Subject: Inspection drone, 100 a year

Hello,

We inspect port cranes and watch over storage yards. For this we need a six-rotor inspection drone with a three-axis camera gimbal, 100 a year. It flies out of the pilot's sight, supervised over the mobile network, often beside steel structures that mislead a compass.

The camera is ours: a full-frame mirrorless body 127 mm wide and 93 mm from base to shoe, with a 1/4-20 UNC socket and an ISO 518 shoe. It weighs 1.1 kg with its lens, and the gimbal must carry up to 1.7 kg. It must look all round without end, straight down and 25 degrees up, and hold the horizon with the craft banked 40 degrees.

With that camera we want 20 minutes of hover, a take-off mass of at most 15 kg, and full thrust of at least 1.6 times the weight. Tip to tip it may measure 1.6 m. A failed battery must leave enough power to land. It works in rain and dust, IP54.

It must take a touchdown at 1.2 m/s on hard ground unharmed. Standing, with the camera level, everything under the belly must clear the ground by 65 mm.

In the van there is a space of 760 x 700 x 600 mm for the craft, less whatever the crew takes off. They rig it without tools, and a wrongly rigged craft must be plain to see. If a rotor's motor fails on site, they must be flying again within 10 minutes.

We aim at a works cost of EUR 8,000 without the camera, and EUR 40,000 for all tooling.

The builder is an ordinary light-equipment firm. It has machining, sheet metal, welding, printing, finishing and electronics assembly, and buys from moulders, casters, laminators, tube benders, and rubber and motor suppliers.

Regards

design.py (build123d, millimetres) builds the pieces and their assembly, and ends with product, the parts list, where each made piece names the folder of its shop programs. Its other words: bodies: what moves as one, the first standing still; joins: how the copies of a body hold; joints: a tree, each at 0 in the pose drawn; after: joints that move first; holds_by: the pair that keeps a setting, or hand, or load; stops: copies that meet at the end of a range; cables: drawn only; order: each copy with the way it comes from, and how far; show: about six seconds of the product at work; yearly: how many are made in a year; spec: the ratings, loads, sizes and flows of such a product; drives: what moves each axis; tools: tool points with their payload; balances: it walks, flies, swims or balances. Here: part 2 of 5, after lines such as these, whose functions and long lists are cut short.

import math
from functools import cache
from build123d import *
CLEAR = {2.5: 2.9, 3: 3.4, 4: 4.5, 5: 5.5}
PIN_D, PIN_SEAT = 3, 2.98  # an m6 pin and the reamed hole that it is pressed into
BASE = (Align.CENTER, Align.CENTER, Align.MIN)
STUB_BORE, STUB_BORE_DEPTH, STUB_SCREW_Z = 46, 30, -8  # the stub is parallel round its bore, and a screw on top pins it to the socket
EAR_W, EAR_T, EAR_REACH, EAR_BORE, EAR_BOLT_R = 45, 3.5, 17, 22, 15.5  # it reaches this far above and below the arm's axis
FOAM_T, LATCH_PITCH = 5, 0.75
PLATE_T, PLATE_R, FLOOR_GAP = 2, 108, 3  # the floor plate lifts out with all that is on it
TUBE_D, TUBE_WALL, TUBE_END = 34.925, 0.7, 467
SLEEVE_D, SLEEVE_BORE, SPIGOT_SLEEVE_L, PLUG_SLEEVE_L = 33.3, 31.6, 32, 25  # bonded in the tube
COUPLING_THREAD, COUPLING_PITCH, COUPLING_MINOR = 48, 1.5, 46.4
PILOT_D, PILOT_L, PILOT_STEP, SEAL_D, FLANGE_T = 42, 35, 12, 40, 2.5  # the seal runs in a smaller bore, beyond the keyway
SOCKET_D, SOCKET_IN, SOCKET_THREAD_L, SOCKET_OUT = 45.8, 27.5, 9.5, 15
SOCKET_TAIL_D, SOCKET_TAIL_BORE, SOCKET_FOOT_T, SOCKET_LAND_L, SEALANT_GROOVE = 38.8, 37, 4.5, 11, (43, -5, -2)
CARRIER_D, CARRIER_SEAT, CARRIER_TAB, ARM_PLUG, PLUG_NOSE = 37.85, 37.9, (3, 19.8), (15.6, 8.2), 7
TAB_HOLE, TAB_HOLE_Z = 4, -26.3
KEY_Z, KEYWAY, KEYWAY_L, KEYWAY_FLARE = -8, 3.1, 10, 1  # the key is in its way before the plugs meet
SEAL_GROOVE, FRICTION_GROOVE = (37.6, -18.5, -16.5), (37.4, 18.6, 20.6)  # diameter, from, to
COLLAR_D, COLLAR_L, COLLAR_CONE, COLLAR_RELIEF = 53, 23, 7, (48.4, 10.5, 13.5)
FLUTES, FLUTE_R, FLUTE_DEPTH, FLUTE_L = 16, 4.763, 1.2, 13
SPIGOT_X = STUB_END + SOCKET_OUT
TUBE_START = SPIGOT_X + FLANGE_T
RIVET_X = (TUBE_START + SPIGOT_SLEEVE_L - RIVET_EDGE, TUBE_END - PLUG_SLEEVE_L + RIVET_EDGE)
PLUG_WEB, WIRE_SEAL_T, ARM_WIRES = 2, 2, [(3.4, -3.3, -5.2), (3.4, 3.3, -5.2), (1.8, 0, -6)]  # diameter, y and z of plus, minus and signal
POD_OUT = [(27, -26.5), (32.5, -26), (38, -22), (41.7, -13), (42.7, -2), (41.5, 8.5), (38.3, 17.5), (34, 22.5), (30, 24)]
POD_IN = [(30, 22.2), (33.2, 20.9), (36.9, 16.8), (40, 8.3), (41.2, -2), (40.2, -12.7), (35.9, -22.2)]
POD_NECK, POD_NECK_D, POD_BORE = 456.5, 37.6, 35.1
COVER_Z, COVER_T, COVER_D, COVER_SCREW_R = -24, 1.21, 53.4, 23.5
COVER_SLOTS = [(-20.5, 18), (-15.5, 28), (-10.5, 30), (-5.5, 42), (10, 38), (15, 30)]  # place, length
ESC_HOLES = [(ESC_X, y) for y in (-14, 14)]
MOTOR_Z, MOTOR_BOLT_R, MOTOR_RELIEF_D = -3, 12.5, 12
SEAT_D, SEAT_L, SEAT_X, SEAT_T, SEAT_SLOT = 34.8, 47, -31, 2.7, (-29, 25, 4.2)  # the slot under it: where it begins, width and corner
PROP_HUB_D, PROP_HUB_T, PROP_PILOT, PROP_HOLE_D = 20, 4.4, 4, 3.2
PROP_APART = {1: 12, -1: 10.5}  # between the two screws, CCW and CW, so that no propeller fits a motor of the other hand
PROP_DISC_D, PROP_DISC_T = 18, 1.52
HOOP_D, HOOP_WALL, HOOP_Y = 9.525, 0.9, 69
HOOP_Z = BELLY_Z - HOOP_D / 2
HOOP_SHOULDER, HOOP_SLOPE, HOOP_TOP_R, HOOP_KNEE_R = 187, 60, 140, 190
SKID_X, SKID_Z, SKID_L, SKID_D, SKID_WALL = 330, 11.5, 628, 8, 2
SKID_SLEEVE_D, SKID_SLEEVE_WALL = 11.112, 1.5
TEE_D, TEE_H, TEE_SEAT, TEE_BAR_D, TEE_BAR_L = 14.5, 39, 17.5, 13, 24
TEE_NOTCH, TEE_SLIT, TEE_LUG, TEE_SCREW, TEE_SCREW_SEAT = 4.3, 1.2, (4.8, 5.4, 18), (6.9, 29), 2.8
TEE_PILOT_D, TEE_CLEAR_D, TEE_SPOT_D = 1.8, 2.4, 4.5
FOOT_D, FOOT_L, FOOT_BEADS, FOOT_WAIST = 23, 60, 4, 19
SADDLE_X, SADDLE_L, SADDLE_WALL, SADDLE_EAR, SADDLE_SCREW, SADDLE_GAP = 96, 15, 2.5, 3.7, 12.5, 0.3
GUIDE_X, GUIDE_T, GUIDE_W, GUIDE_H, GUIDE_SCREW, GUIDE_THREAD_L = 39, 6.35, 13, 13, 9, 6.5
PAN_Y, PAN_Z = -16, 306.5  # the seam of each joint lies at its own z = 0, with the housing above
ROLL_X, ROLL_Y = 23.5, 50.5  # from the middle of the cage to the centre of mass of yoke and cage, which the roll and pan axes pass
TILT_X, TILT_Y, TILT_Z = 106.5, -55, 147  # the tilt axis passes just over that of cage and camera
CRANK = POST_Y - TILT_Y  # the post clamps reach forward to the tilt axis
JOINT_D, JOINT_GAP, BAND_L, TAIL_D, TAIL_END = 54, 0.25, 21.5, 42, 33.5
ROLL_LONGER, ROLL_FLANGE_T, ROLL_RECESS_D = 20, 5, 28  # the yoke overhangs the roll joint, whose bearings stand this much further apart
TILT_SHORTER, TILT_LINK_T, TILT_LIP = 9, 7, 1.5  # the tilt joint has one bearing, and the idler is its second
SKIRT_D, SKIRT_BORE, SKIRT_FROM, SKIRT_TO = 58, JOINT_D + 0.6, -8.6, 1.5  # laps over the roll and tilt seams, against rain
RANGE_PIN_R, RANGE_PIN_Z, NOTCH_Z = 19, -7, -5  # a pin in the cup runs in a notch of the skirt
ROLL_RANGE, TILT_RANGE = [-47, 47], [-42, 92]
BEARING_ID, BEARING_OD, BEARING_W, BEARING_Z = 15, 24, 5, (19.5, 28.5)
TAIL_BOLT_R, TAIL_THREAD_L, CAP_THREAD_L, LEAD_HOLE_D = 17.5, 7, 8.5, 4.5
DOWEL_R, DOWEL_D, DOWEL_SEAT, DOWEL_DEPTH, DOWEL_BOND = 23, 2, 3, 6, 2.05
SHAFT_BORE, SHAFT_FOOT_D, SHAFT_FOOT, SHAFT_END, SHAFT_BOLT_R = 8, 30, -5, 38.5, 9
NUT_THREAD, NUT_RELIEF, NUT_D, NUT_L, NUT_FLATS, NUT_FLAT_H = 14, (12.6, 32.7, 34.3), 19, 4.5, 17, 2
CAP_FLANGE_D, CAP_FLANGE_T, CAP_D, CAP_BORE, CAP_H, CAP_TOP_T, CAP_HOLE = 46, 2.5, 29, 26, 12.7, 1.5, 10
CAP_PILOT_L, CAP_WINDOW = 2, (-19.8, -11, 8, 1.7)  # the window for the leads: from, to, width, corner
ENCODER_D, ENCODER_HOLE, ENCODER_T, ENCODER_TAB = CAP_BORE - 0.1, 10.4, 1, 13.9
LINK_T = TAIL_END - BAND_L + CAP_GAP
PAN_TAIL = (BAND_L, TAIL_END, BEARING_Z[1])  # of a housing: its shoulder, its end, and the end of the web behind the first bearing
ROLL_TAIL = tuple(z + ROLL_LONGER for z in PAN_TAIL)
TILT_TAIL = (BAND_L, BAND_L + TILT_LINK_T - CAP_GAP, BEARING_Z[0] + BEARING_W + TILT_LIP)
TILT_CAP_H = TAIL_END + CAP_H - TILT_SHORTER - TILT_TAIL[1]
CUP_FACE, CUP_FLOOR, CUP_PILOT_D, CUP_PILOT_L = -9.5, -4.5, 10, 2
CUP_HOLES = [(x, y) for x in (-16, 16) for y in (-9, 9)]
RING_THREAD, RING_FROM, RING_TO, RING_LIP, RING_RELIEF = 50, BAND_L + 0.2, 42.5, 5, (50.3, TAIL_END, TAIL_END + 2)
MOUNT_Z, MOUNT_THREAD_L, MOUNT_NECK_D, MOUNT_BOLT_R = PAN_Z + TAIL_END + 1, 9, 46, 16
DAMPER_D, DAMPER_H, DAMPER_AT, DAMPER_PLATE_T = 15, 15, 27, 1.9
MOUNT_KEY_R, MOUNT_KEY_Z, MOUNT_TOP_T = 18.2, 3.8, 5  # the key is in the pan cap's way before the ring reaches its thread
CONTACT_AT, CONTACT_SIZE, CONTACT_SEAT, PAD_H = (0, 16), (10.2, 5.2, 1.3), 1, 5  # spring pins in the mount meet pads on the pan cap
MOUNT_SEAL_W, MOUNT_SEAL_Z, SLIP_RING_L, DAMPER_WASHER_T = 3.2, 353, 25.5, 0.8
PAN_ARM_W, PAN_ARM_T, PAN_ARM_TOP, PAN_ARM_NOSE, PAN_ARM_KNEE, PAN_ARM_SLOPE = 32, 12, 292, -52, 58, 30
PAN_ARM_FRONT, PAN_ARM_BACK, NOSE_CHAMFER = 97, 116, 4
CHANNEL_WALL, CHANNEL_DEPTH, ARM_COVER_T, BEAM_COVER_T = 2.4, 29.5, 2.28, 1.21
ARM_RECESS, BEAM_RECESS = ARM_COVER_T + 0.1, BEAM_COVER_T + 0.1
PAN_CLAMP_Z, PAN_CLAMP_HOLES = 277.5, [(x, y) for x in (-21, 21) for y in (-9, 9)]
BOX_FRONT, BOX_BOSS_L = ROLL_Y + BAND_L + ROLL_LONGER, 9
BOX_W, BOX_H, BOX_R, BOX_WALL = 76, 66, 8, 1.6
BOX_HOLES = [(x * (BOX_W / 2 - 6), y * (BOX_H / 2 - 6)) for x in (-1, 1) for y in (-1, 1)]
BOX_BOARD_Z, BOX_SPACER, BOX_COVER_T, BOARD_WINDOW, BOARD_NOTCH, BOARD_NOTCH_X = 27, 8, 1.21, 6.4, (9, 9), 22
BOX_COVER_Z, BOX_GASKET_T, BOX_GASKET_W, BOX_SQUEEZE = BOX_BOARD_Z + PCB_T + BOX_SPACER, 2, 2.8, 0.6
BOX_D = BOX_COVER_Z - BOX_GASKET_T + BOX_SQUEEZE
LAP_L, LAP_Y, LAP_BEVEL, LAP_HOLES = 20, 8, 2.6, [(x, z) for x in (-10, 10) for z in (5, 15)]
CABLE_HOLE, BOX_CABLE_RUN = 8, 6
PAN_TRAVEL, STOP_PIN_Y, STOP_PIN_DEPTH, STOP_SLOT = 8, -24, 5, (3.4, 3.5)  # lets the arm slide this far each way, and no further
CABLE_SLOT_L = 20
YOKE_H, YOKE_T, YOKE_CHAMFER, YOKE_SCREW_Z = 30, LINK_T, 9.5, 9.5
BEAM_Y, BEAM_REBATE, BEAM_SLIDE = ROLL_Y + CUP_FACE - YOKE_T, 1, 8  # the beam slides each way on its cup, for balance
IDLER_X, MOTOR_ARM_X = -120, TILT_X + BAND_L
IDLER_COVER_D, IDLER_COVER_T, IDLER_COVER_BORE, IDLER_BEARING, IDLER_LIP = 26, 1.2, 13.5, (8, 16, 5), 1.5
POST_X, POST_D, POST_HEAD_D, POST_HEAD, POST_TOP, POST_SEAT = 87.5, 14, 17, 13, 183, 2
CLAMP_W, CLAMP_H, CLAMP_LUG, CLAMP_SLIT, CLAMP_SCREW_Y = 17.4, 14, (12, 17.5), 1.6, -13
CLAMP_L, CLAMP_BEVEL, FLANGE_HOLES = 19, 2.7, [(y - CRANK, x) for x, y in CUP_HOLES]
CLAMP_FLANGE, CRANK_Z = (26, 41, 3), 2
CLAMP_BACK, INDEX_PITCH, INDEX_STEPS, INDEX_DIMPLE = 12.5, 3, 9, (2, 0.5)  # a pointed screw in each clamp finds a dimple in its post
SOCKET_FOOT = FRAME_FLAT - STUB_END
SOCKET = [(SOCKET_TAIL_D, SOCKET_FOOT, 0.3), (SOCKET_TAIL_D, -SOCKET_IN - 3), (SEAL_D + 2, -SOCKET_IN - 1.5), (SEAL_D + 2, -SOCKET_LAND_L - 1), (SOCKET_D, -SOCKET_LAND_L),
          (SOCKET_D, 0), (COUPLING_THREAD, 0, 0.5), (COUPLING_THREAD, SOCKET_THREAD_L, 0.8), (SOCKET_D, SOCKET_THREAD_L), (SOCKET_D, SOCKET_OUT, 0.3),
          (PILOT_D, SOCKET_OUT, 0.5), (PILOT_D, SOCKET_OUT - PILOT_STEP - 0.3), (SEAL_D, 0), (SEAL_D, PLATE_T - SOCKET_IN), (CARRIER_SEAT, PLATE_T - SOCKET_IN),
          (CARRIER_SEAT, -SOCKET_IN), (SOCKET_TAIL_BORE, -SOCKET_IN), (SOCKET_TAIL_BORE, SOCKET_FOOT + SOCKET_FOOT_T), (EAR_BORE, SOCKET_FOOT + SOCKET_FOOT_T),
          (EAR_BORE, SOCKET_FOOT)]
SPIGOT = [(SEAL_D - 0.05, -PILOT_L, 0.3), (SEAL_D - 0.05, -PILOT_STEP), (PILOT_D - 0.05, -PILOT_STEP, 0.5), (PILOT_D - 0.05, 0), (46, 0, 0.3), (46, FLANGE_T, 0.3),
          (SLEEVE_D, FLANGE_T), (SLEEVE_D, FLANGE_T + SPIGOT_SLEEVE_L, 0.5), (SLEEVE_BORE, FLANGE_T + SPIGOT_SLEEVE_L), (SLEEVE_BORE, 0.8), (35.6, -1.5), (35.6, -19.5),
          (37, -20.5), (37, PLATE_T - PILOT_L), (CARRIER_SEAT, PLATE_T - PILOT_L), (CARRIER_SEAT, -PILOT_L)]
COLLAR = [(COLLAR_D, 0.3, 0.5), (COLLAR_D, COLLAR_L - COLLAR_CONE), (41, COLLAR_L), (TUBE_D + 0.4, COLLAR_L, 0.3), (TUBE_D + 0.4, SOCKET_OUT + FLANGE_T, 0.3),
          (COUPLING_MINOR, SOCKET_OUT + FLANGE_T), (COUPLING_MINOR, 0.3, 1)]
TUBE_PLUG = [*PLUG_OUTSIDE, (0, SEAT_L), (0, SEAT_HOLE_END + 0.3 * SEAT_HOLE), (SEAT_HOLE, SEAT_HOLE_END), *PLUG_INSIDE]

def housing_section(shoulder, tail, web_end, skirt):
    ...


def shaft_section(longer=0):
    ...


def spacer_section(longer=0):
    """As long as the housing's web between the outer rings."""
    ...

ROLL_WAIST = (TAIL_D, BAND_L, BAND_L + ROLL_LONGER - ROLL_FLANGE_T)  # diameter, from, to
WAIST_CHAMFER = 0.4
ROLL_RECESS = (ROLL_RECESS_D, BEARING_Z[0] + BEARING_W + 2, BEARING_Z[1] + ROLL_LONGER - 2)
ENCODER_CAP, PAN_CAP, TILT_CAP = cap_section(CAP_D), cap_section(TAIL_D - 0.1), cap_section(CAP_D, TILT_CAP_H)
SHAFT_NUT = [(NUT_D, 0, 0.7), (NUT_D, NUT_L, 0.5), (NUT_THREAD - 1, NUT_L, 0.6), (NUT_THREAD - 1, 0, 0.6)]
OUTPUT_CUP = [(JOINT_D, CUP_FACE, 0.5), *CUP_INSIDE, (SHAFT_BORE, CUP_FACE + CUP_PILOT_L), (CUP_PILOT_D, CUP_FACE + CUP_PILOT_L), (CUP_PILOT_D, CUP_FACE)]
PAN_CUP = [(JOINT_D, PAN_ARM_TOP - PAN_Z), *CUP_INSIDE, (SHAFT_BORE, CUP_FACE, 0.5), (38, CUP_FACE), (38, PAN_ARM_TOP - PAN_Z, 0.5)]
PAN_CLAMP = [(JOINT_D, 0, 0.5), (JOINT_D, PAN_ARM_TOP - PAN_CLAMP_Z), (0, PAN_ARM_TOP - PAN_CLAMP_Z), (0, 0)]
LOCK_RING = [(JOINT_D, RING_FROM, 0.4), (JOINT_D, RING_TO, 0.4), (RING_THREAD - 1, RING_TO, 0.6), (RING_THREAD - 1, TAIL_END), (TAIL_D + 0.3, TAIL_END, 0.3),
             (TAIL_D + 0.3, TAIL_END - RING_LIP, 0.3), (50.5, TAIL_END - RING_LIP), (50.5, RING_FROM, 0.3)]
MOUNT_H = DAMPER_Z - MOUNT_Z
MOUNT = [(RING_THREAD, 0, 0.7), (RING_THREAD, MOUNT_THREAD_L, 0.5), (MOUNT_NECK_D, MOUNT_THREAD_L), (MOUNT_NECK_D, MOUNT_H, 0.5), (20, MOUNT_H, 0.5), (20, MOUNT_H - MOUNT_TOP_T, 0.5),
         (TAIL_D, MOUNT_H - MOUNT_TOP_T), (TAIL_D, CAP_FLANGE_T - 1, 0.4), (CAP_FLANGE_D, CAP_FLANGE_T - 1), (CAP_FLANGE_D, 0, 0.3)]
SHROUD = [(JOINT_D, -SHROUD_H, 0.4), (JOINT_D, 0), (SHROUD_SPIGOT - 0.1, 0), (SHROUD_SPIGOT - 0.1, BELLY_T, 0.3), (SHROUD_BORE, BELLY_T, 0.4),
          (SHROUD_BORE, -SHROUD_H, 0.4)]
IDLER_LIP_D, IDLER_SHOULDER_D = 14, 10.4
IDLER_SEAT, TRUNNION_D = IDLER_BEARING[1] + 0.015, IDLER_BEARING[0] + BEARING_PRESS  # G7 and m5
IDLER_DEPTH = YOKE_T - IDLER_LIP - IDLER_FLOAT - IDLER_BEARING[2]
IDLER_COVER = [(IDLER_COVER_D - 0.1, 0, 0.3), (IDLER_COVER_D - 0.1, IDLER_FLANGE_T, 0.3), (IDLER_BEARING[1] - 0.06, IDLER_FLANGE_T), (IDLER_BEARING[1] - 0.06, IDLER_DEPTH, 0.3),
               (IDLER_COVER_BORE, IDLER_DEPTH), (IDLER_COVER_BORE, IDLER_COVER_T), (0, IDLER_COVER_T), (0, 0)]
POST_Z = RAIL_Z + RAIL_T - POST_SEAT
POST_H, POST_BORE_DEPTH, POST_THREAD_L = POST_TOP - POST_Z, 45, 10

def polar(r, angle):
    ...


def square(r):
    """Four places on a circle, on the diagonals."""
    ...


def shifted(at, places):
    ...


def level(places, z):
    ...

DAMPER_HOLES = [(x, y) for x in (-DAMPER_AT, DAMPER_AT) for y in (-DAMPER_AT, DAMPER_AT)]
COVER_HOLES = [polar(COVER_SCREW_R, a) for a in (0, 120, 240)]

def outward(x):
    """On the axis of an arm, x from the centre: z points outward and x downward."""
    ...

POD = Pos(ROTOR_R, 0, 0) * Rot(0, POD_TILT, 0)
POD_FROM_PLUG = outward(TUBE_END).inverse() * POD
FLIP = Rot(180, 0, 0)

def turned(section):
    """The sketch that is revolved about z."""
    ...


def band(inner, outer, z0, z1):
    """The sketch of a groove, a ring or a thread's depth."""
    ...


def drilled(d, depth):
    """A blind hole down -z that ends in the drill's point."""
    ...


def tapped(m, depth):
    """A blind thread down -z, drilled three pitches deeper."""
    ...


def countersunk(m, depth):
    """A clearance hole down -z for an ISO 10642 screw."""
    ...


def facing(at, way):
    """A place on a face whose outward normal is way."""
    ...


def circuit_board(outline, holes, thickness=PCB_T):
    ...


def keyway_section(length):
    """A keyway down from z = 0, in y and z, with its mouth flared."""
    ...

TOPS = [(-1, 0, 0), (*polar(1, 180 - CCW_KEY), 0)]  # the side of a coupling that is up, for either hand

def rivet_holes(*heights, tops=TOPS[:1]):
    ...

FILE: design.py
def make_arm_socket():
    with BuildPart() as socket:
        revolve(turned(SOCKET), Axis.Z)
        revolve(band(SEALANT_GROOVE[0], SOCKET_D + 1, *SEALANT_GROOVE[1:]), Axis.Z, mode=Mode.SUBTRACT)  # its bead follows the stub as that swells
        extrude(Pos(0, 0, SOCKET_OUT) * keyway_section(KEYWAY_L), amount=COUPLING_THREAD, dir=(-1, 0, 0), mode=Mode.SUBTRACT)  # sets the motor upright
        with Locations(facing((SEAL_D / 2, 0, TAB_HOLE_Z), (1, 0, 0))):
            Hole(TAB_HOLE / 2, 4)  # takes the tab that clocks the carrier
        with Locations(*[facing(Vector(top) * SOCKET_D / 2 + Vector(0, 0, STUB_SCREW_Z), top) for top in TOPS]):
            Hole(3 / 2, 5)
        with Locations(*level(square(EAR_BOLT_R), SOCKET_FOOT)):
            Hole(3 / 2, SOCKET_FOOT_T)
    return socket.part


def make_arm_spigot():
    with BuildPart() as spigot:
        revolve(turned(SPIGOT), Axis.Z)
        revolve(band(SEAL_GROOVE[0], PILOT_D + 1, *SEAL_GROOVE[1:]), Axis.Z, mode=Mode.SUBTRACT)
        with Locations(facing((-PILOT_D / 2, 0, KEY_Z), (-1, 0, 0))):
            Hole(PIN_SEAT / 2, 5)
        with Locations((SEAL_D / 2, 0, -PILOT_L)):
            Box(8, CARRIER_TAB[0] + 0.1, 2 * PLATE_T, mode=Mode.SUBTRACT)  # takes the tab that clocks the carrier
        rivet_holes(RIVET_X[0] - SPIGOT_X, tops=TOPS)
    return spigot.part


FLUTE_FROM = (COLLAR_D / 2 + FLUTE_R - FLUTE_DEPTH, 0, 0)
FLUTE_TO = (COLLAR_D / 2 + FLUTE_R - 0.25, 0, FLUTE_L)


def make_arm_collar():
    way = Vector(FLUTE_TO) - Vector(FLUTE_FROM)
    length = way.length
    with BuildPart() as flute:
        with BuildSketch(Plane(FLUTE_FROM, x_dir=(way.Z, 0, -way.X), z_dir=(0, -1, 0))):
            with BuildLine():
                side = Polyline((0, length + FLUTE_R), (0, -2), (FLUTE_R, -2), (FLUTE_R, length))
                RadiusArc(side @ 0, side @ 1, FLUTE_R)
            make_face()
        revolve(axis=Axis(FLUTE_FROM, way))
    with BuildPart() as collar:
        revolve(turned(COLLAR), Axis.Z)
        revolve(band(40, COUPLING_THREAD, 0, COLLAR_RELIEF[1]), Axis.Z, mode=Mode.SUBTRACT)
        revolve(band(40, *COLLAR_RELIEF), Axis.Z, mode=Mode.SUBTRACT)
        revolve(band(TUBE_D, *FRICTION_GROOVE), Axis.Z, mode=Mode.SUBTRACT)  # its O-ring grips the tube, so that it doesn't shake loose
        with PolarLocations(0, FLUTES, 180 / FLUTES):
            add(flute.part, mode=Mode.SUBTRACT)
    return collar.part


def make_plug_carrier():
    with BuildPart() as carrier:
        with BuildSketch():
            Circle(CARRIER_D / 2)
            Rectangle(CARRIER_TAB[1], CARRIER_TAB[0], align=(Align.MIN, Align.CENTER))
            with Locations(*[(CARRIER_D / 2 - 0.3, side * (CARRIER_TAB[0] / 2 + 0.9)) for side in (-1, 1)]):
                Circle(1, mode=Mode.SUBTRACT)  # frees the corners of the tab
            RectangleRounded(ARM_PLUG[1] + 0.2, ARM_PLUG[0] + 0.2, 2.1, mode=Mode.SUBTRACT)
        extrude(amount=PLATE_T)
    return carrier.part


def tube(d, wall, length):
    with BuildPart() as cut:
        with BuildSketch():
            Circle(d / 2)
            Circle(d / 2 - wall, mode=Mode.SUBTRACT)
        extrude(amount=length)
    return cut.part


def make_arm_tube():
    with BuildPart() as arm:
        add(tube(TUBE_D, TUBE_WALL, TUBE_END - TUBE_START))
        rivet_holes(*[x - TUBE_START for x in RIVET_X])
    return arm.part


def make_wire_seal():
    """Closed-cell foam, tight on the three wires; it keeps the pod's spray out of the arm"""
    with BuildPart() as seal:
        with BuildSketch():
            Circle(SLEEVE_BORE / 2 + 0.3)
            for d, y, z in ARM_WIRES:
                with Locations((-z, y)):
                    Circle((d - 0.3) / 2, mode=Mode.SUBTRACT)
        extrude(amount=WIRE_SEAL_T)
    return seal.part


def make_tube_plug():
    """Bonded in the outer end of the tube. It runs on under the motor as a channel, whose back is the motor's seat and sets the rotor's lean"""
    with BuildPart() as plug:
        revolve(turned(TUBE_PLUG), Axis.Z)
        rivet_holes(RIVET_X[1] - TUBE_END)
        with Locations(POD_FROM_PLUG):
            with Locations((SEAT_X, 0, MOTOR_Z)):
                Box(2 * SEAT_L, 2 * SEAT_D, SEAT_D, align=(Align.MIN, Align.CENTER, Align.MIN), mode=Mode.SUBTRACT)
            with Locations((0, 0, MOTOR_Z)):
                Hole(MOTOR_RELIEF_D / 2, SEAT_T + 1)  # under the end of the shaft
                with Locations(*square(MOTOR_BOLT_R)):
                    Hole(CLEAR[3] / 2, SEAT_T + 1)
        with BuildSketch(Plane(POD_FROM_PLUG * Pos(SEAT_SLOT[0], 0, MOTOR_Z - SEAT_T))):
            RectangleRounded(2 * SEAT_L, *SEAT_SLOT[1:], align=(Align.MIN, Align.CENTER))
        extrude(amount=-SEAT_D, mode=Mode.SUBTRACT)
    return plug.part


def make_pod():
    along_arm = POD.inverse() * outward(POD_NECK)
    with BuildPart() as pod:
        with BuildSketch(Plane.XZ):
            with BuildLine():
                skin = Spline(*POD_OUT)
                Polyline(skin @ 1, (0, POD_OUT[-1][1]), (0, POD_OUT[0][1]), skin @ 0)
            make_face()
        revolve(axis=Axis.Z)
        with Locations(along_arm):
            Cone(POD_NECK_D / 2 - 0.4, POD_NECK_D / 2 + 0.6, TUBE_END - POD_NECK, align=BASE)
        with BuildSketch(Plane.XZ):
            with BuildLine():
                room = Spline(*POD_IN)
                Polyline(room @ 1, (POD_OUT[0][0], COVER_Z), (POD_OUT[0][0], -30), (0, -30), (0, 30), (POD_IN[0][0], 30), room @ 0)
            make_face()
        revolve(axis=Axis.Z, mode=Mode.SUBTRACT)
        with Locations(along_arm * Pos(0, 0, 2)):
            Cylinder(POD_NECK_D / 2, TUBE_END - POD_NECK - 2, align=BASE)  # glue sleeve
        with Locations(along_arm * Pos(0, 0, -1)):
            Cylinder(POD_BORE / 2, 25, align=BASE, mode=Mode.SUBTRACT)
        with BuildSketch(Plane.XY.offset(COVER_Z)):
            with PolarLocations(COVER_SCREW_R + 3, 3):
                SlotOverall(11.4, 5.4)  # lugs for the vent cover
        extrude(amount=7)
        with Locations(*level(COVER_HOLES, COVER_Z)):
            Hole(1.7 / 2, 8)
    return pod.part


def make_vent_cover():
    """Also the heat sink of the speed controller."""
    with BuildPart() as cover:
        with BuildSketch():
            Circle(COVER_D / 2)
            for x, length in COVER_SLOTS:
                with Locations((x, 0)):
                    SlotOverall(length, 3, rotation=90, mode=Mode.SUBTRACT)
            with Locations(*COVER_HOLES):
                Circle(1.2, mode=Mode.SUBTRACT)
            with Locations(*ESC_HOLES):
                Circle(CLEAR[2.5] / 2, mode=Mode.SUBTRACT)
        extrude(amount=COVER_T)
    return cover.part


def make_propeller_disc():
    with BuildPart() as disc:
        with BuildSketch():
            Circle(PROP_DISC_D / 2)
            Circle((PROP_PILOT + 0.3) / 2, mode=Mode.SUBTRACT)
            with GridLocations(sum(PROP_APART.values()) / 2, 1, 2, 1):
                SlotCenterToCenter((PROP_APART[1] - PROP_APART[-1]) / 2, CLEAR[3], mode=Mode.SUBTRACT)  # takes the screws of either hand
        extrude(amount=PROP_DISC_T)
    return disc.part


# Landing gear

HOOP_DROP = HOOP_Z - SKID_Z - TEE_SEAT
HOOP_KNEE = (SKID_X - HOOP_SHOULDER) * math.tan(math.radians(HOOP_SLOPE))


def make_leg_hoop():
    with BuildPart() as hoop:
        with BuildLine(Plane.XZ) as path:
            FilletPolyline((-SKID_X, -HOOP_DROP), (-SKID_X, -HOOP_KNEE), (-HOOP_SHOULDER, 0), (HOOP_SHOULDER, 0), (SKID_X, -HOOP_KNEE), (SKID_X, -HOOP_DROP),
                           radius=[HOOP_KNEE_R, HOOP_TOP_R, HOOP_TOP_R, HOOP_KNEE_R])
        with BuildSketch(Plane.XY.offset(-HOOP_DROP)):
            with Locations((-SKID_X, 0)):
                Circle(HOOP_D / 2)
                Circle(HOOP_D / 2 - HOOP_WALL, mode=Mode.SUBTRACT)
        sweep(path=path.line)
    return hoop.part


SADDLE_TOP = HOOP_D / 2 - SADDLE_GAP  # its nuts draw it shut on the hoop


def make_hoop_saddle():
    with BuildPart() as saddle:
        with BuildSketch() as outline:
            Circle(HOOP_D / 2 + SADDLE_WALL)
            with Locations((0, SADDLE_TOP - SADDLE_EAR / 2)):
                Rectangle(2 * SADDLE_SCREW + 7, SADDLE_EAR)
            fillet(outline.vertices().filter_by(lambda v: abs(v.Y - SADDLE_TOP + SADDLE_EAR) < 0.01 and abs(v.X) < SADDLE_SCREW), 2.5)
            with Locations((0, SADDLE_TOP + 5)):
                Rectangle(40, 10, mode=Mode.SUBTRACT)
            with Locations((0, 5)):
                SlotCenterToCenter(10, HOOP_D, rotation=90, mode=Mode.SUBTRACT)
        extrude(amount=SADDLE_L / 2, both=True)
        with Locations(*[facing((x, SADDLE_TOP, 0), (0, 1, 0)) for x in (-SADDLE_SCREW, SADDLE_SCREW)]):
            Hole(CLEAR[3] / 2, 8)
    return saddle.part


def make_hoop_guide():
    with BuildPart() as guide:
        with BuildSketch() as outline:
            with Locations((1.5, HOOP_D / 2)):
                Rectangle(GUIDE_W - 1.5, GUIDE_H, align=(Align.MIN, Align.MAX))
            fillet(outline.vertices().group_by(Axis.Y)[0], 1.5)
            Circle(HOOP_D / 2 + 0.05, mode=Mode.SUBTRACT)
            with Locations((0, HOOP_D / 2)):
                Rectangle(7, 4, mode=Mode.SUBTRACT)
        extrude(amount=GUIDE_T)
        with Locations(facing((GUIDE_SCREW, HOOP_D / 2, GUIDE_T / 2), (0, 1, 0))):
            tapped(3, GUIDE_THREAD_L)
    return guide.part


@cache
def tee_outside():
    with BuildPart() as tee:
        Cylinder(TEE_D / 2, TEE_H, align=BASE)
        Sphere(TEE_D / 2, arc_size2=0, align=(Align.CENTER, Align.CENTER, Align.MAX))
        with BuildSketch(Plane.XZ):
            Circle(TEE_BAR_D / 2 + 0.2)
        extrude(amount=TEE_BAR_L / 2, both=True, taper=1)
        with BuildSketch(Plane.XZ, mode=Mode.PRIVATE) as lugs:
            with Locations(TEE_SCREW):
                RectangleRounded(TEE_LUG[0], TEE_LUG[2], 1.5)  # lugs for the clamp screw
        for length in (TEE_LUG[1], -TEE_SCREW_SEAT):
            extrude(lugs.sketch, amount=length, taper=1)
    return tee.part


@cache
def tee_slide():
    """The seat of the hoop, the room under it and the clamp's slit."""
    with BuildPart() as room:
        revolve(turned([(0, 6), (7.6, 6), (8, TEE_SEAT), (HOOP_D + 0.04, TEE_SEAT), (HOOP_D + 0.04, TEE_H), (0, TEE_H)]), Axis.Z)
        with BuildSketch(Plane.YZ):
            Polygon((-TEE_SLIT / 2, TEE_SEAT), (TEE_SLIT / 2, TEE_SEAT), (TEE_SLIT / 2 + 0.25, TEE_H), (-TEE_SLIT / 2 - 0.25, TEE_H), align=None)
        extrude(amount=TEE_D)
    return room.part


@cache
def tee_blank():
    with BuildPart() as tee:
        add(tee_outside())
        add(tee_slide(), mode=Mode.SUBTRACT)
        with BuildSketch(Plane.XZ):
            with Locations((TEE_D / 2 + 0.5, TEE_SEAT - TEE_NOTCH / 2 + 0.1)):
                Rectangle(TEE_D, TEE_NOTCH)  # frees the clamp
        extrude(amount=TEE_D / 2 + 1, both=True, taper=-1, mode=Mode.SUBTRACT)
        with BuildSketch(Plane.XZ):
            Circle((SKID_D + 0.06) / 2)  # glued on the skid
        extrude(amount=TEE_BAR_L / 2, both=True, taper=-0.6, mode=Mode.SUBTRACT)
    return tee.part


def make_skid_tee():
    with BuildPart() as tee:
        add(tee_blank())
        with Locations(facing((TEE_SCREW[0], 0, TEE_SCREW[1]), (0, 1, 0))):
            Hole(TEE_PILOT_D / 2, TEE_D)
            Cylinder(TEE_CLEAR_D / 2, TEE_D, align=BASE, mode=Mode.SUBTRACT)
            with Locations((0, 0, TEE_SCREW_SEAT)):
                Cylinder(TEE_SPOT_D / 2, TEE_D, align=BASE, mode=Mode.SUBTRACT)
    return tee.part


def make_skid():
    return tube(SKID_D, SKID_WALL, SKID_L)


SKID_SLEEVE_L = 2 * HOOP_Y - TEE_BAR_L


def make_skid_sleeve():
    return tube(SKID_SLEEVE_D, SKID_SLEEVE_WALL, SKID_SLEEVE_L)


FOOT_BORE = SKID_D - 0.4


def make_foot():
    step = FOOT_L / FOOT_BEADS
    with BuildPart() as foot:
        with BuildSketch(Plane.XZ):
            with BuildLine():
                for k in range(FOOT_BEADS):
                    ThreePointArc((FOOT_WAIST / 2, k * step), (FOOT_D / 2, (k + 0.5) * step), (FOOT_WAIST / 2, (k + 1) * step))
                Polyline((FOOT_WAIST / 2, FOOT_L), (FOOT_BORE / 2, FOOT_L), (FOOT_BORE / 2, 0), (FOOT_WAIST / 2, 0))
            make_face()
        revolve(axis=Axis.Z)
    return foot.part


# Gimbal joint

LEAD_HOLE, DOWEL_HOLE = (-TAIL_BOLT_R, 0), (DOWEL_R, 0)


def stop_notch(angle, span):
    """What the range pin sweeps through the skirt; at 0 it points to angle."""
    first, last = (Rot(0, 0, angle + end) for end in span)
    corner = [first * Pos(RANGE_PIN_R, -PIN_D / 2), first * Pos(SKIRT_D * 0.7, -PIN_D / 2), Pos(polar(SKIRT_D * 0.7, angle + sum(span) / 2)),
              last * Pos(SKIRT_D * 0.7, PIN_D / 2), last * Pos(RANGE_PIN_R, PIN_D / 2)]
    return [tuple(place.position)[:2] for place in corner]

ROLL_NOTCH, TILT_NOTCH = stop_notch(-90, ROLL_RANGE), stop_notch(0, TILT_RANGE)


def joint_housing(tail, notch=None):
    """With a notch it has the skirt, and the hole for the dowel that clocks it in its link."""
    shoulder, end, _ = tail
    with BuildPart() as housing:
        revolve(turned(housing_section(*tail, bool(notch))), Axis.Z)
        with Locations(*level(square(TAIL_BOLT_R), end)):
            if tail == TILT_TAIL:
                Hole(3 / 2, end - BEARING_Z[0])
            else:
                tapped(3, CAP_THREAD_L)
        with Locations(LEAD_HOLE):
            Hole(LEAD_HOLE_D / 2)
        if notch:
            with Locations((*DOWEL_HOLE, shoulder)):
                drilled(DOWEL_D + 0.1, DOWEL_SEAT)
            with BuildSketch(Plane.XY.offset(NOTCH_Z)):
                Polygon(*notch, align=None)
            extrude(amount=SKIRT_FROM - NOTCH_Z, mode=Mode.SUBTRACT)
    return housing.part


def make_pan_housing():
    return joint_housing(PAN_TAIL)


def make_roll_housing():
    with BuildPart() as housing:
        add(joint_housing(ROLL_TAIL, ROLL_NOTCH))
        revolve(band(ROLL_WAIST[0], SKIRT_D, *ROLL_WAIST[1:]), Axis.Z, mode=Mode.SUBTRACT)
        rims = housing.edges().filter_by(GeomType.CIRCLE).filter_by(lambda e: abs(e.radius - JOINT_D / 2) < 0.01)
        chamfer(rims.filter_by_position(Axis.Z, ROLL_WAIST[1] - 0.01, ROLL_WAIST[2] + 0.01), WAIST_CHAMFER)
        revolve(band(BEARING_ID, *ROLL_RECESS), Axis.Z, mode=Mode.SUBTRACT)
    return housing.part


def make_tilt_housing():
    return joint_housing(TILT_TAIL, TILT_NOTCH)


def joint_shaft(longer=0):
    with BuildPart() as shaft:
        revolve(turned(shaft_section(longer)), Axis.Z)
        revolve(band(NUT_RELIEF[0], NUT_THREAD + 0.2, *[z + longer for z in NUT_RELIEF[1:]]), Axis.Z, mode=Mode.SUBTRACT)
        with Locations(*[Pos(p) * FLIP for p in level(square(SHAFT_BOLT_R), SHAFT_FOOT)]):
            tapped(3, TAIL_THREAD_L)
    return shaft.part


def make_joint_shaft():
    return joint_shaft()


def make_roll_shaft():
    return joint_shaft(ROLL_LONGER)


def make_tilt_shaft():
    return joint_shaft(-TILT_SHORTER)


def bearing_spacer(longer=0):
    with BuildPart() as spacer:
        revolve(turned(spacer_section(longer)), Axis.Z)
    return spacer.part


def make_joint_spacer():
    return bearing_spacer()


def make_roll_spacer():
    return bearing_spacer(ROLL_LONGER)


def make_shaft_nut():
    """Clamps the inner rings, with a spacer between two, on the shaft, so that its force doesn't cross the balls."""
    with BuildPart() as nut:
        revolve(turned(SHAFT_NUT), Axis.Z)
        Hole(NUT_THREAD / 2, NUT_L)
        with Locations((0, NUT_FLATS / 2 + 2, NUT_L), (0, -NUT_FLATS / 2 - 2, NUT_L)):
            Box(NUT_D, 4, 2 * NUT_FLAT_H, mode=Mode.SUBTRACT)  # spanner flats
    return nut.part


def joint_cap(section):
    with BuildPart() as cap:
        revolve(turned(section), Axis.Z)
        with Locations(*square(TAIL_BOLT_R)):
            Hole(CLEAR[3] / 2)
        with BuildSketch():
            with Locations((CAP_WINDOW[0], 0)):
                RectangleRounded(CAP_WINDOW[1] - CAP_WINDOW[0], *CAP_WINDOW[2:], align=(Align.MIN, Align.CENTER))
        extrude(amount=CAP_H, mode=Mode.SUBTRACT)
    return cap.part


def make_encoder_cap():
    """Clamps the joint in its link and carries the encoder board; the housing's pilot centres it."""
    return joint_cap(ENCODER_CAP)


def make_tilt_cap():
    return joint_cap(TILT_CAP)


PAN_KEYWAY_R, PAN_KEYWAY_L = MOUNT_KEY_R - 1.8, CAP_H - CAP_FLANGE_T - 0.5


def contact_window():
    with BuildSketch() as window:
        with Locations(CONTACT_AT):
            RectangleRounded(CONTACT_SIZE[0] + 0.1, CONTACT_SIZE[1] + 0.1, CONTACT_SIZE[2])
    return window.sketch


def make_pan_cap():
    """The pan joint's encoder cap; it leads the gimbal into its mount, and the mount's key stops it unless it is turned right."""
    with BuildPart() as cap:
        add(joint_cap(PAN_CAP))
        with BuildSketch(Plane.XY.offset(CAP_H)):
            with Locations((PAN_KEYWAY_R, 0)):
                RectangleRounded(8, KEYWAY, KEYWAY / 2 - 0.3, align=(Align.MIN, Align.CENTER))
        extrude(amount=-PAN_KEYWAY_L, mode=Mode.SUBTRACT)
        flare = [(0, 0), (KEYWAY + 2 * KEYWAY_FLARE, 0), (0, -KEYWAY / 2 - KEYWAY_FLARE)]
        with Locations((MOUNT_KEY_R, 0, CAP_H)):
            add(Solid.revolve(turned(flare), 360, Axis.Z), mode=Mode.SUBTRACT)
        extrude(Pos(MOUNT_KEY_R, 0, CAP_H) * keyway_section(PAN_KEYWAY_L), amount=6, dir=(1, 0, 0), mode=Mode.SUBTRACT)
        extrude(Pos(0, 0, CAP_H) * contact_window(), amount=-CONTACT_SEAT, mode=Mode.SUBTRACT)
    return cap.part


def make_encoder_board():
    with BuildPart() as board:
        with BuildSketch():
            Circle(ENCODER_D / 2)
            Circle(ENCODER_HOLE / 2, mode=Mode.SUBTRACT)
            with Locations((-ENCODER_TAB, 0)):
                RectangleRounded(4, CAP_WINDOW[2] - 0.2, 0.8, align=(Align.MIN, Align.CENTER))  # clocks it in the cap's window
        extrude(amount=ENCODER_T)
    return board.part


def cup(section):
    with BuildPart() as blank:
        revolve(turned(section), Axis.Z)
        with Locations(*[Pos(p) * FLIP for p in level(square(SHAFT_BOLT_R), CUP_FACE)]):
            countersunk(3, 5)
    return blank.part


RANGE_PIN_DEPTH = JOINT_D / 2 - RANGE_PIN_R + 0.6


def make_output_cup():
    with BuildPart() as output:
        add(cup(OUTPUT_CUP))
        with Locations(*level(CUP_HOLES, CUP_FACE)):
            Hole(3 / 2, 6)
        with Locations(facing((0, -JOINT_D / 2, RANGE_PIN_Z), (0, -1, 0))):
            drilled(PIN_SEAT, RANGE_PIN_DEPTH)
    return output.part


def make_pan_cup():
    with BuildPart() as output:
        add(cup(PAN_CUP))
        with Locations(*[Pos(p) * FLIP for p in level(PAN_CLAMP_HOLES, PAN_ARM_TOP - PAN_Z)]):
            tapped(3, TAIL_THREAD_L)
        with Locations(Pos(0, STOP_PIN_Y, PAN_ARM_TOP - PAN_Z) * FLIP):
            drilled(PIN_SEAT, STOP_PIN_DEPTH + 1)
    return output.part


# Gimbal mount

RING_SCREW_Z = TAIL_END - RING_LIP / 2


def make_lock_ring():
    with BuildPart() as ring:
        revolve(turned(LOCK_RING), Axis.Z)
        revolve(band(46, RING_THREAD, TAIL_END, RING_TO), Axis.Z, mode=Mode.SUBTRACT)
        revolve(band(46, *RING_RELIEF), Axis.Z, mode=Mode.SUBTRACT)
        with Locations(facing((-JOINT_D / 2, 0, RING_SCREW_Z), (-1, 0, 0))):
            Hole(3 / 2, 7)  # for the safety screw
    return ring.part


def make_gimbal_mount():
    with BuildPart() as mount:
        revolve(turned(MOUNT), Axis.Z)
        with Locations(*level(square(MOUNT_BOLT_R), MOUNT_H)):
            Hole(3 / 2, 6)
        with Locations(facing((RING_THREAD / 2, 0, MOUNT_KEY_Z), (1, 0, 0))):
            Hole(PIN_SEAT / 2, 6)
        extrude(Pos(0, 0, MOUNT_H) * contact_window(), amount=-MOUNT_TOP_T, mode=Mode.SUBTRACT)
    return mount.part


def make_mount_shroud():
    with BuildPart() as shroud:
        revolve(turned(SHROUD), Axis.Z)
    return shroud.part


def make_mount_seal():
    """Closes the gap that the dampers need round the mount, and is squeezed by a third in it"""
    with BuildPart() as seal:
        with BuildSketch():
            Circle(MOUNT_NECK_D / 2 + MOUNT_SEAL_W)
            Circle((MOUNT_NECK_D + 0.04) / 2, mode=Mode.SUBTRACT)
        extrude(amount=FOAM_T)
    return seal.part


def make_damper_plate():
    with BuildPart() as plate:
        with BuildSketch():
            side = 2 * DAMPER_AT + DAMPER_D
            RectangleRounded(side, side, DAMPER_D / 2)
            with PolarLocations(side / 2 + 11, 4):
                Circle(21, mode=Mode.SUBTRACT)
            Circle(10, mode=Mode.SUBTRACT)
            with Locations(CONTACT_AT):
                RectangleRounded(*CONTACT_SIZE, mode=Mode.SUBTRACT)  # for the leads to the spring pins
            with Locations(*square(MOUNT_BOLT_R)):
                Circle(CLEAR[3] / 2, mode=Mode.SUBTRACT)
            with Locations(*DAMPER_HOLES):
                Circle(CLEAR[4] / 2, mode=Mode.SUBTRACT)
        extrude(amount=DAMPER_PLATE_T)
    return plate.part


# Pan link

PAN_CLAMP_H = PAN_ARM_TOP - PAN_CLAMP_Z
PAN_LEVER_Z = PAN_CLAMP_H - PAN_ARM_T / 2
PAN_CLAMP_BORE, PAN_CLAMP_SINK, PAN_SLIDE = 6, 4.5, (PAN_ARM_W + 0.1, PAN_ARM_T + 0.05)


def make_pan_clamp():
    """The pan arm slides in it for balance."""
    with BuildPart() as clamp:
        revolve(turned(PAN_CLAMP), Axis.Z)
        with Locations((0, 0, PAN_CLAMP_H)):
            Box(PAN_SLIDE[0], JOINT_D, 2 * PAN_SLIDE[1], mode=Mode.SUBTRACT)
        with Locations(*[Pos(p) * FLIP for p in level(PAN_CLAMP_HOLES, 0)]):
            CounterBoreHole(CLEAR[3] / 2, PAN_CLAMP_BORE / 2, PAN_CLAMP_SINK)
        with Locations(facing((-JOINT_D / 2, 0, PAN_LEVER_Z), (-1, 0, 0))):
            Hole(4 / 2, 13)
    return clamp.part


BOX_TOP = TILT_Z + BOX_H / 2
LAP_FACE = PAN_ARM_FRONT + LAP_Y
LAP_CABLE_Y = PAN_ARM_FRONT + 13.5
BOX_LAP_Z = (LAP_FACE - BOX_FRONT, PAN_ARM_BACK - BOX_FRONT)
BOX_LAP_HOLES = shifted((0, BOX_H / 2), LAP_HOLES)

PAN_ARM_SLOTS = [(PAN_Y, CABLE_SLOT_L, CABLE_HOLE, PAN_ARM_T / 2), (PAN_Y + STOP_PIN_Y, 2 * PAN_TRAVEL + PIN_D, *STOP_SLOT)]  # for the cables and the stop pin


def pan_arm_side(inset=0):
    """The side of the cranked arm in (y, z); with an inset, the cable channel in it."""
    lean = math.radians(PAN_ARM_SLOPE)
    top, under = PAN_ARM_TOP - inset, PAN_ARM_TOP - PAN_ARM_T + inset
    front, back = PAN_ARM_FRONT + inset, PAN_ARM_BACK - inset
    knee_in, knee_out = PAN_ARM_KNEE + inset * math.tan(lean), PAN_ARM_KNEE + PAN_ARM_T - inset * math.tan(lean)
    nose, foot = (PAN_Y - CABLE_SLOT_L / 2 - CHANNEL_WALL + inset, BOX_TOP + LAP_L + 1 + inset) if inset else (PAN_ARM_NOSE, BOX_TOP)
    bends = [((knee_out, top), 14 - inset), ((back, top - (back - knee_out) / math.tan(lean)), 12 - inset),
             ((front, under - (front - knee_in) / math.tan(lean)), 6 + inset), ((knee_in, under), 6 + inset)]
    ends = [(back, foot), (front, foot), (nose, under), (nose, top)]
    ends = [(end, 5.7 - inset if inset else 0) for end in ends]
    points, radii = zip(*bends[:2], *ends[:2], *bends[2:], *ends[2:])
    with BuildSketch() as side:
        with BuildLine():
            FilletPolyline(*points, radius=radii, close=True)
        make_face()
    return side.sketch


def make_pan_arm():
    """Its side lies in x and y, and its width along z."""
    half = PAN_ARM_W / 2
    with BuildPart() as arm:
        extrude(pan_arm_side(), amount=half, both=True)
        chamfer(arm.edges().filter_by(Axis.Y).group_by(Axis.X)[0], NOSE_CHAMFER)
        for inset, depth in ((CHANNEL_WALL, CHANNEL_DEPTH), (CHANNEL_WALL / 2, ARM_RECESS)):
            extrude(Pos(0, 0, half) * pan_arm_side(inset), amount=depth, dir=(0, 0, -1), mode=Mode.SUBTRACT)
        with BuildSketch():
            with Locations((LAP_FACE, BOX_TOP + LAP_L)):
                RectangleRounded(40, 40, 4, align=(Align.MIN, Align.MAX))  # lap for the controller box
        extrude(amount=half, both=True, mode=Mode.SUBTRACT)
        with Locations(*[facing((LAP_FACE, BOX_TOP + z, x), (1, 0, 0)) for x, z in LAP_HOLES]):
            Hole(3 / 2, LAP_Y)
        for y, length, width, depth in PAN_ARM_SLOTS:
            with BuildSketch(Plane((y, PAN_ARM_TOP, 0), x_dir=(1, 0, 0), z_dir=(0, 1, 0))):
                SlotOverall(length, width)
            extrude(amount=-depth, mode=Mode.SUBTRACT)
        with Locations(facing((LAP_CABLE_Y, BOX_TOP + LAP_L - 1, 0), (0, -1, 0))):
            drilled(CABLE_HOLE, 8)
    return arm.part


def make_pan_arm_cover():
    """Bonded in with epoxy on its edge and its ledge, it closes the arm to a box that is stiff in torsion"""
    with BuildPart() as cover:
        extrude(pan_arm_side(CHANNEL_WALL / 2 + 0.14), amount=ARM_COVER_T, dir=(0, 0, 1))
    return cover.part


def box_inside(gap=0):
    with BuildSketch() as room:
        RectangleRounded(BOX_W - 2 * (BOX_WALL + gap), BOX_H - 2 * (BOX_WALL + gap), BOX_R - BOX_WALL - gap)
    return room.sketch


def make_controller_box():
    """Holds the roll joint and the gimbal board; z runs aft from its front face, and y is up."""
    with BuildPart() as box:
        Cylinder(JOINT_D / 2, BOX_BOSS_L, align=BASE)
        with BuildSketch(Plane.XY.offset(BOX_BOSS_L)):
            RectangleRounded(BOX_W, BOX_H, BOX_R)
        extrude(amount=BOX_D - BOX_BOSS_L)
        with BuildSketch(Plane.YZ) as lap:
            with Locations((BOX_H / 2 - BOX_R, BOX_LAP_Z[0])):
                Rectangle(LAP_L + BOX_R - 0.2, PAN_ARM_BACK - LAP_FACE, align=Align.MIN)
            chamfer(lap.vertices().group_by(Axis.X)[-1].sort_by(Axis.Y)[0], LAP_BEVEL)
        extrude(amount=PAN_ARM_W / 2, both=True)
        fillet([box.edges().filter_by(Axis.Z).sort_by_distance((side * PAN_ARM_W / 2, BOX_H / 2, LAP_CABLE_Y - BOX_FRONT))[0] for side in (-1, 1)], 5.8)
        extrude(Pos(0, 0, BOX_BOARD_Z) * box_inside(), amount=BOX_D, mode=Mode.SUBTRACT)
        with BuildSketch(Plane.XY.offset(LINK_T)) as pocket:
            add(box_inside())
            with GridLocations(BOX_W, BOX_H, 2, 2):
                RectangleRounded(19, 19, 3.5, mode=Mode.SUBTRACT)  # corner posts under the board
            fillet([v for v in pocket.vertices() if abs(v.X) > BOX_W / 2 - BOX_WALL - 0.01 or abs(v.Y) > BOX_H / 2 - BOX_WALL - 0.01], 3.4)
        extrude(amount=BOX_D, mode=Mode.SUBTRACT)
        Hole(TAIL_D / 2, LINK_T + 1)
        with Locations(*level(BOX_HOLES, BOX_BOARD_Z)):
            tapped(3, TAIL_THREAD_L)
        with Locations(Pos(DOWEL_R, 0, 0) * FLIP):
            drilled(DOWEL_BOND, DOWEL_DEPTH)
        with Locations(*level(BOX_LAP_HOLES, BOX_LAP_Z[0])):
            Hole(CLEAR[3] / 2, BOX_D)
        with Locations(facing((0, BOX_H / 2 + LAP_L, LAP_CABLE_Y - BOX_FRONT), (0, 1, 0))):
            drilled(CABLE_HOLE, LAP_L + BOX_CABLE_RUN)
    return box.part


def make_gimbal_board():
    with BuildSketch() as outline:
        add(box_inside(0.4))
        SlotCenterPoint((LEAD_HOLE[0] / 2, 0), (0, 0), BOARD_WINDOW, mode=Mode.SUBTRACT)  # for the leads from the roll joint and its shaft
        with Locations((BOARD_NOTCH_X, BOX_H / 2 - BOX_WALL - 0.4)):
            RectangleRounded(BOARD_NOTCH[0], 2 * BOARD_NOTCH[1], 2, mode=Mode.SUBTRACT)  # for those from the pan arm
    return circuit_board(outline.sketch, BOX_HOLES)


def make_box_cover():
    with BuildPart() as cover:
        with BuildSketch():
            RectangleRounded(BOX_W, BOX_H, BOX_R)
            with Locations(*BOX_HOLES):
                Circle(CLEAR[3] / 2, mode=Mode.SUBTRACT)
        extrude(amount=BOX_COVER_T)
    return cover.part


def make_box_gasket():
    with BuildPart() as gasket:
        with BuildSketch():
            RectangleRounded(BOX_W, BOX_H, BOX_R)
            RectangleRounded(BOX_W - 2 * BOX_GASKET_W, BOX_H - 2 * BOX_GASKET_W, 3.2, mode=Mode.SUBTRACT)
        extrude(amount=BOX_GASKET_T)  # squeezed between the cover and the rim of the box
    return gasket.part


# Roll link

YOKE_ENDS = (IDLER_X + YOKE_T / 2, MOTOR_ARM_X + YOKE_T / 2)
YOKE_SCREWS = [(x, z) for x in YOKE_ENDS for z in (-YOKE_SCREW_Z, YOKE_SCREW_Z)]
YOKE_REACH, YOKE_SEAT, BEAM_HOLES = BEAM_Y + BEAM_REBATE - TILT_Y, 4.5, shifted((ROLL_X, 0), CUP_HOLES)
YOKE_END_HOLES, YOKE_THREAD_L, YOKE_BORE = [(YOKE_REACH, y, YOKE_T / 2) for y in (-YOKE_SCREW_Z, YOKE_SCREW_Z)], 9.5, 7.6
BEAM_CHANNEL, BEAM_POCKET, POCKET_DEPTH, COVER_LEDGE = 8.2, (73, 23, 4.5), 10, 1.3
BEAM_POCKET_AT, BEAM_COVER_FROM = (89.5, 0), ROLL_X + BEAM_SLIDE + 5
BEAM_HOLLOW = (-104, -14)  # from and to, on the idler's side
ARM_POCKET, ARM_CHANNEL, IDLER_POCKET = (38, YOKE_REACH - 15, 22), (30, 50, 10), (18, YOKE_REACH - 15, 22)  # from, to, width
ARM_STEP_X, ARM_STEP_H = JOINT_D / 2 + 0.5, YOKE_T - TILT_LINK_T
TILT_COVER_WALL, TILT_COVER_SIDE, TILT_COVER_H, TILT_COVER_TOP, TILT_COVER_FLANGE = 1.5, 3.5, TILT_CAP_H + 2, 32.5, 2
DUCT_FRONT, DUCT_SLOPE, DUCT_W, DUCT_H = -4.5, (26, 56), 15, TILT_CAP_H + 8.5
TILT_COVER_HOLES, TILT_COVER_THREAD_L = [(32, y) for y in (-11, 11)], 5


def beam_cover_outline(lap, past=0):
    """Over pocket and channel, from under the roll joint's cup to the end of the beam."""
    start, width = BEAM_COVER_FROM + COVER_LEDGE - lap, BEAM_CHANNEL + 2 * lap
    with BuildSketch() as outline:
        with Locations(BEAM_POCKET_AT):
            RectangleRounded(*[v + 2 * lap for v in BEAM_POCKET[:2]], BEAM_POCKET[2] + lap)
        with Locations((start, 0)):
            RectangleRounded(BEAM_POCKET_AT[0] - start, width, 2 + lap, align=(Align.MIN, Align.CENTER))
        with Locations((BEAM_POCKET_AT[0], 0)):
            Rectangle(MOTOR_ARM_X + YOKE_T + past - BEAM_POCKET_AT[0], width, align=(Align.MIN, Align.CENTER))
    return outline.sketch


def make_yoke_beam():
    """z runs aft from its front face; the cables run in it on the side of the tilt motor."""
    with BuildPart() as beam:
        with Locations((IDLER_X, 0)):
            Box(MOTOR_ARM_X + YOKE_T - IDLER_X, YOKE_H, YOKE_T, align=(Align.MIN, Align.CENTER, Align.MIN))
        chamfer(beam.edges().filter_by(Axis.Y).group_by(Axis.Z)[-1].sort_by(Axis.X)[0], YOKE_CHAMFER)
        with Locations(*[(x, 0) for x in YOKE_ENDS]):
            Box(YOKE_T, YOKE_H, 2 * BEAM_REBATE, mode=Mode.SUBTRACT)  # sets each arm square
        with BuildSketch(Plane.XY.offset(YOKE_T - POCKET_DEPTH)):
            SlotCenterPoint(((ROLL_X - BEAM_SLIDE + YOKE_ENDS[1]) / 2, 0), (YOKE_ENDS[1], 0), BEAM_CHANNEL)  # cable channel
            with Locations(BEAM_POCKET_AT):
                RectangleRounded(*BEAM_POCKET)
            with Locations((BEAM_HOLLOW[0], 0)):
                RectangleRounded(BEAM_HOLLOW[1] - BEAM_HOLLOW[0], *BEAM_POCKET[1:], align=(Align.MIN, Align.CENTER))
        extrude(amount=YOKE_T, mode=Mode.SUBTRACT)
        extrude(Pos(0, 0, YOKE_T) * beam_cover_outline(COVER_LEDGE), amount=-BEAM_RECESS, mode=Mode.SUBTRACT)
        with Locations((YOKE_ENDS[1], 0)):
            Hole(CABLE_HOLE / 2)
        with BuildSketch():
            with Locations(*BEAM_HOLES):
                SlotCenterToCenter(2 * BEAM_SLIDE, CLEAR[3])
        extrude(amount=YOKE_T, mode=Mode.SUBTRACT)
        with Locations(*level(YOKE_SCREWS, YOKE_T)):
            CounterBoreHole(CLEAR[4] / 2, YOKE_BORE / 2, YOKE_T - YOKE_SEAT)
    return beam.part


def make_beam_cover():
    """With the roll joint's cup it shuts the whole of the cables' way, wherever the beam is slid"""
    with BuildPart() as cover:
        extrude(beam_cover_outline(COVER_LEDGE - 0.15), amount=BEAM_COVER_T)
    return cover.part


def yoke_end_holes():
    with Locations(*[facing(at, (1, 0, 0)) for at in YOKE_END_HOLES]):
        tapped(4, YOKE_THREAD_L)


def yoke_pockets(*pockets):
    with BuildSketch(Plane.XY.offset(YOKE_T - POCKET_DEPTH)) as floor:
        for start, end, width in pockets:
            with Locations((start, 0)):
                RectangleRounded(end - start, width, 4.5, align=(Align.MIN, Align.CENTER))
    return floor.sketch


def make_idler_arm():
    """x runs aft from the tilt axis, and z inward from the outer face."""
    with BuildPart() as arm:
        with BuildSketch():
            Circle(YOKE_H / 2)
            Rectangle(YOKE_REACH, YOKE_H, align=(Align.MIN, Align.CENTER))
        extrude(amount=YOKE_T)
        section = [(0, 0), (IDLER_COVER_D, 0), (IDLER_COVER_D, IDLER_COVER_T), (IDLER_SEAT, IDLER_COVER_T), (IDLER_SEAT, YOKE_T - IDLER_LIP),
                   (IDLER_LIP_D, YOKE_T - IDLER_LIP), (IDLER_LIP_D, YOKE_T), (0, YOKE_T)]
        revolve(turned(section), Axis.Z, mode=Mode.SUBTRACT)
        extrude(yoke_pockets(IDLER_POCKET), amount=POCKET_DEPTH, mode=Mode.SUBTRACT)
        yoke_end_holes()
    return arm.part


def make_motor_arm():
    """x runs aft from the tilt axis, and z outward from the inner face"""
    with BuildPart() as arm:
        with BuildSketch() as outline:
            Circle(JOINT_D / 2)
            Rectangle(YOKE_REACH, YOKE_H, align=(Align.MIN, Align.CENTER))
            fillet(outline.vertices().filter_by(lambda v: 1 < v.X < JOINT_D / 2 and abs(v.Y) > 1), 10)
            Circle(TAIL_D / 2, mode=Mode.SUBTRACT)
        extrude(amount=YOKE_T)
        with Locations((ARM_STEP_X, 0, TILT_LINK_T)):
            Box(2 * JOINT_D, JOINT_D, ARM_STEP_H, align=(Align.MAX, Align.CENTER, Align.MIN), mode=Mode.SUBTRACT)
        extrude(yoke_pockets(ARM_POCKET, ARM_CHANNEL), amount=POCKET_DEPTH, mode=Mode.SUBTRACT)
        with Locations(*level(TILT_COVER_HOLES, YOKE_T)):
            tapped(2.5, TILT_COVER_THREAD_L)
        yoke_end_holes()
        with Locations(facing((YOKE_REACH, 0, YOKE_T / 2), (1, 0, 0))):
            Hole(CABLE_HOLE / 2, 17)
        with Locations((-DOWEL_R, 0)):
            Hole(DOWEL_BOND / 2)
    return arm.part


def make_tilt_cover():
    """Keeps rain and fingers off the tilt encoder and the loop of the cables"""
    with BuildPart() as cover:
        with BuildSketch(Plane.XY.offset(ARM_STEP_H)):
            RectangleRounded(ARM_POCKET[1] + 3, YOKE_H, 3, align=(Align.MIN, Align.CENTER))
        extrude(amount=TILT_COVER_FLANGE)
        for wall, mode in ((0, Mode.ADD), (TILT_COVER_WALL, Mode.SUBTRACT)):
            side, top = JOINT_D - 2 * wall, TILT_COVER_H - wall
            revolve(turned([(0, 0), (side, 0), (side, TILT_COVER_SIDE - wall / 2), (TILT_COVER_TOP - wall, top), (0, top)]), Axis.Z, mode=mode)
            with BuildSketch(Plane.XZ):
                front, roof = DUCT_FRONT + wall, DUCT_H - wall
                Polygon((front, ARM_STEP_H), (DUCT_SLOPE[1] - 2 * wall, ARM_STEP_H), (DUCT_SLOPE[0] - wall / 2, roof), (front + 3, roof), (front, roof - 3), align=None)
            extrude(amount=DUCT_W / 2 - wall, both=True, mode=mode)  # duct over the cables
        with Locations(*level(TILT_COVER_HOLES, ARM_STEP_H + TILT_COVER_FLANGE)):
            Hole(CLEAR[2.5] / 2, TILT_COVER_FLANGE)
    return cover.part


def make_idler_cover():
    """Its spigot bears on the idler's outer ring, and so keeps the tilt bearing on its lip and the encoder's magnet at its gap"""
    with BuildPart() as cover:
        revolve(turned(IDLER_COVER), Axis.Z)
    return cover.part


# Camera cage

DRIVE_FACE = TILT_X + CUP_FACE - POST_X
IDLER_SHOULDER = -IDLER_X - IDLER_DEPTH - IDLER_BEARING[2] - POST_X
TILT_AXIS = (-CRANK, 0)  # as the clamps lie


def post_clamp():
    """Slit clamp, in which a post slides for balance: the post runs along y, the tilt axis along z, and the slit points to -x."""
    with BuildPart() as clamp:
        with Locations((CLAMP_BACK, 0)):
            Box(CLAMP_BACK + CLAMP_L / 2, CLAMP_H, CLAMP_W, align=(Align.MAX, Align.CENTER, Align.CENTER))
        chamfer(clamp.edges().filter_by(Axis.Y).group_by(Axis.Z)[0], CLAMP_BEVEL)
        Box(CLAMP_LUG[1], CLAMP_H, CLAMP_LUG[0], align=(Align.MAX, Align.CENTER, Align.CENTER))
    return clamp.part


def clamp_cuts():
    with Locations(facing((0, 0, 0), (0, 1, 0))):
        Hole(POST_D / 2, CLAMP_H / 2)
    with Locations(facing((CLAMP_BACK, 0, 0), (1, 0, 0))):
        Hole(3 / 2, CLAMP_BACK)  # for the index screw
    Box(CLAMP_LUG[1] + 1, CLAMP_H, CLAMP_SLIT, align=(Align.MAX, Align.CENTER, Align.CENTER), mode=Mode.SUBTRACT)
    with Locations((CLAMP_SCREW_Y, 0, 0)):
        Hole(4 / 2, DRIVE_FACE)
        Cylinder(CLEAR[4] / 2, CLAMP_LUG[0] / 2, align=(Align.CENTER, Align.CENTER, Align.MAX), mode=Mode.SUBTRACT)


def make_idler_clamp():
    with BuildPart() as clamp:
        add(post_clamp())
        with BuildSketch(Plane.XY.offset(CRANK_Z)):
            SlotCenterPoint((-CRANK / 2, 0), TILT_AXIS, CLAMP_H)
        extrude(amount=CLAMP_W / 2 - CRANK_Z)
        tip = IDLER_SHOULDER + IDLER_BEARING[2]
        trunnion = [(0, CRANK_Z), (IDLER_SHOULDER_D, CRANK_Z), (IDLER_SHOULDER_D, IDLER_SHOULDER), (TRUNNION_D, IDLER_SHOULDER), (TRUNNION_D, tip, 0.3), (0, tip)]
        with Locations(TILT_AXIS):
            add(Solid.revolve(turned(trunnion), 360, Axis.Z))
        clamp_cuts()
    return clamp.part


def make_drive_clamp():
    with BuildPart() as clamp:
        add(post_clamp())
        with BuildSketch() as jaw:
            with Locations((-CLAMP_LUG[1], 0)):
                Rectangle(CLAMP_LUG[1] + CLAMP_BACK, CLAMP_H, align=(Align.MIN, Align.CENTER))
        extrude(amount=DRIVE_FACE)
        with BuildSketch(Plane.XY.offset(DRIVE_FACE)) as flange:
            with Locations(TILT_AXIS):
                RectangleRounded(*CLAMP_FLANGE[:2], 4)
            add(jaw.sketch)
            fillet(flange.vertices().filter_by(lambda v: abs(v.X + CRANK - CLAMP_FLANGE[0] / 2) < 0.01 and abs(v.Y) < CLAMP_H / 2 + 0.01), 4.2)
        extrude(amount=-CLAMP_FLANGE[2])
        with Locations((*TILT_AXIS, DRIVE_FACE)):
            Cylinder((CUP_PILOT_D - 0.03) / 2, CUP_PILOT_L - 0.2, align=BASE)  # centres it on the cup
            Hole(SHAFT_BORE / 2, CLAMP_FLANGE[2])
        clamp_cuts()
        with Locations(*level(FLANGE_HOLES, DRIVE_FACE)):
            Hole(CLEAR[3] / 2, CLAMP_FLANGE[2])
    return clamp.part


POST_SCREW_Z = POST_H - POST_HEAD / 2
INDEX_Z = [TILT_Z - POST_Z + INDEX_PITCH * (k - INDEX_STEPS // 2) for k in range(INDEX_STEPS)]
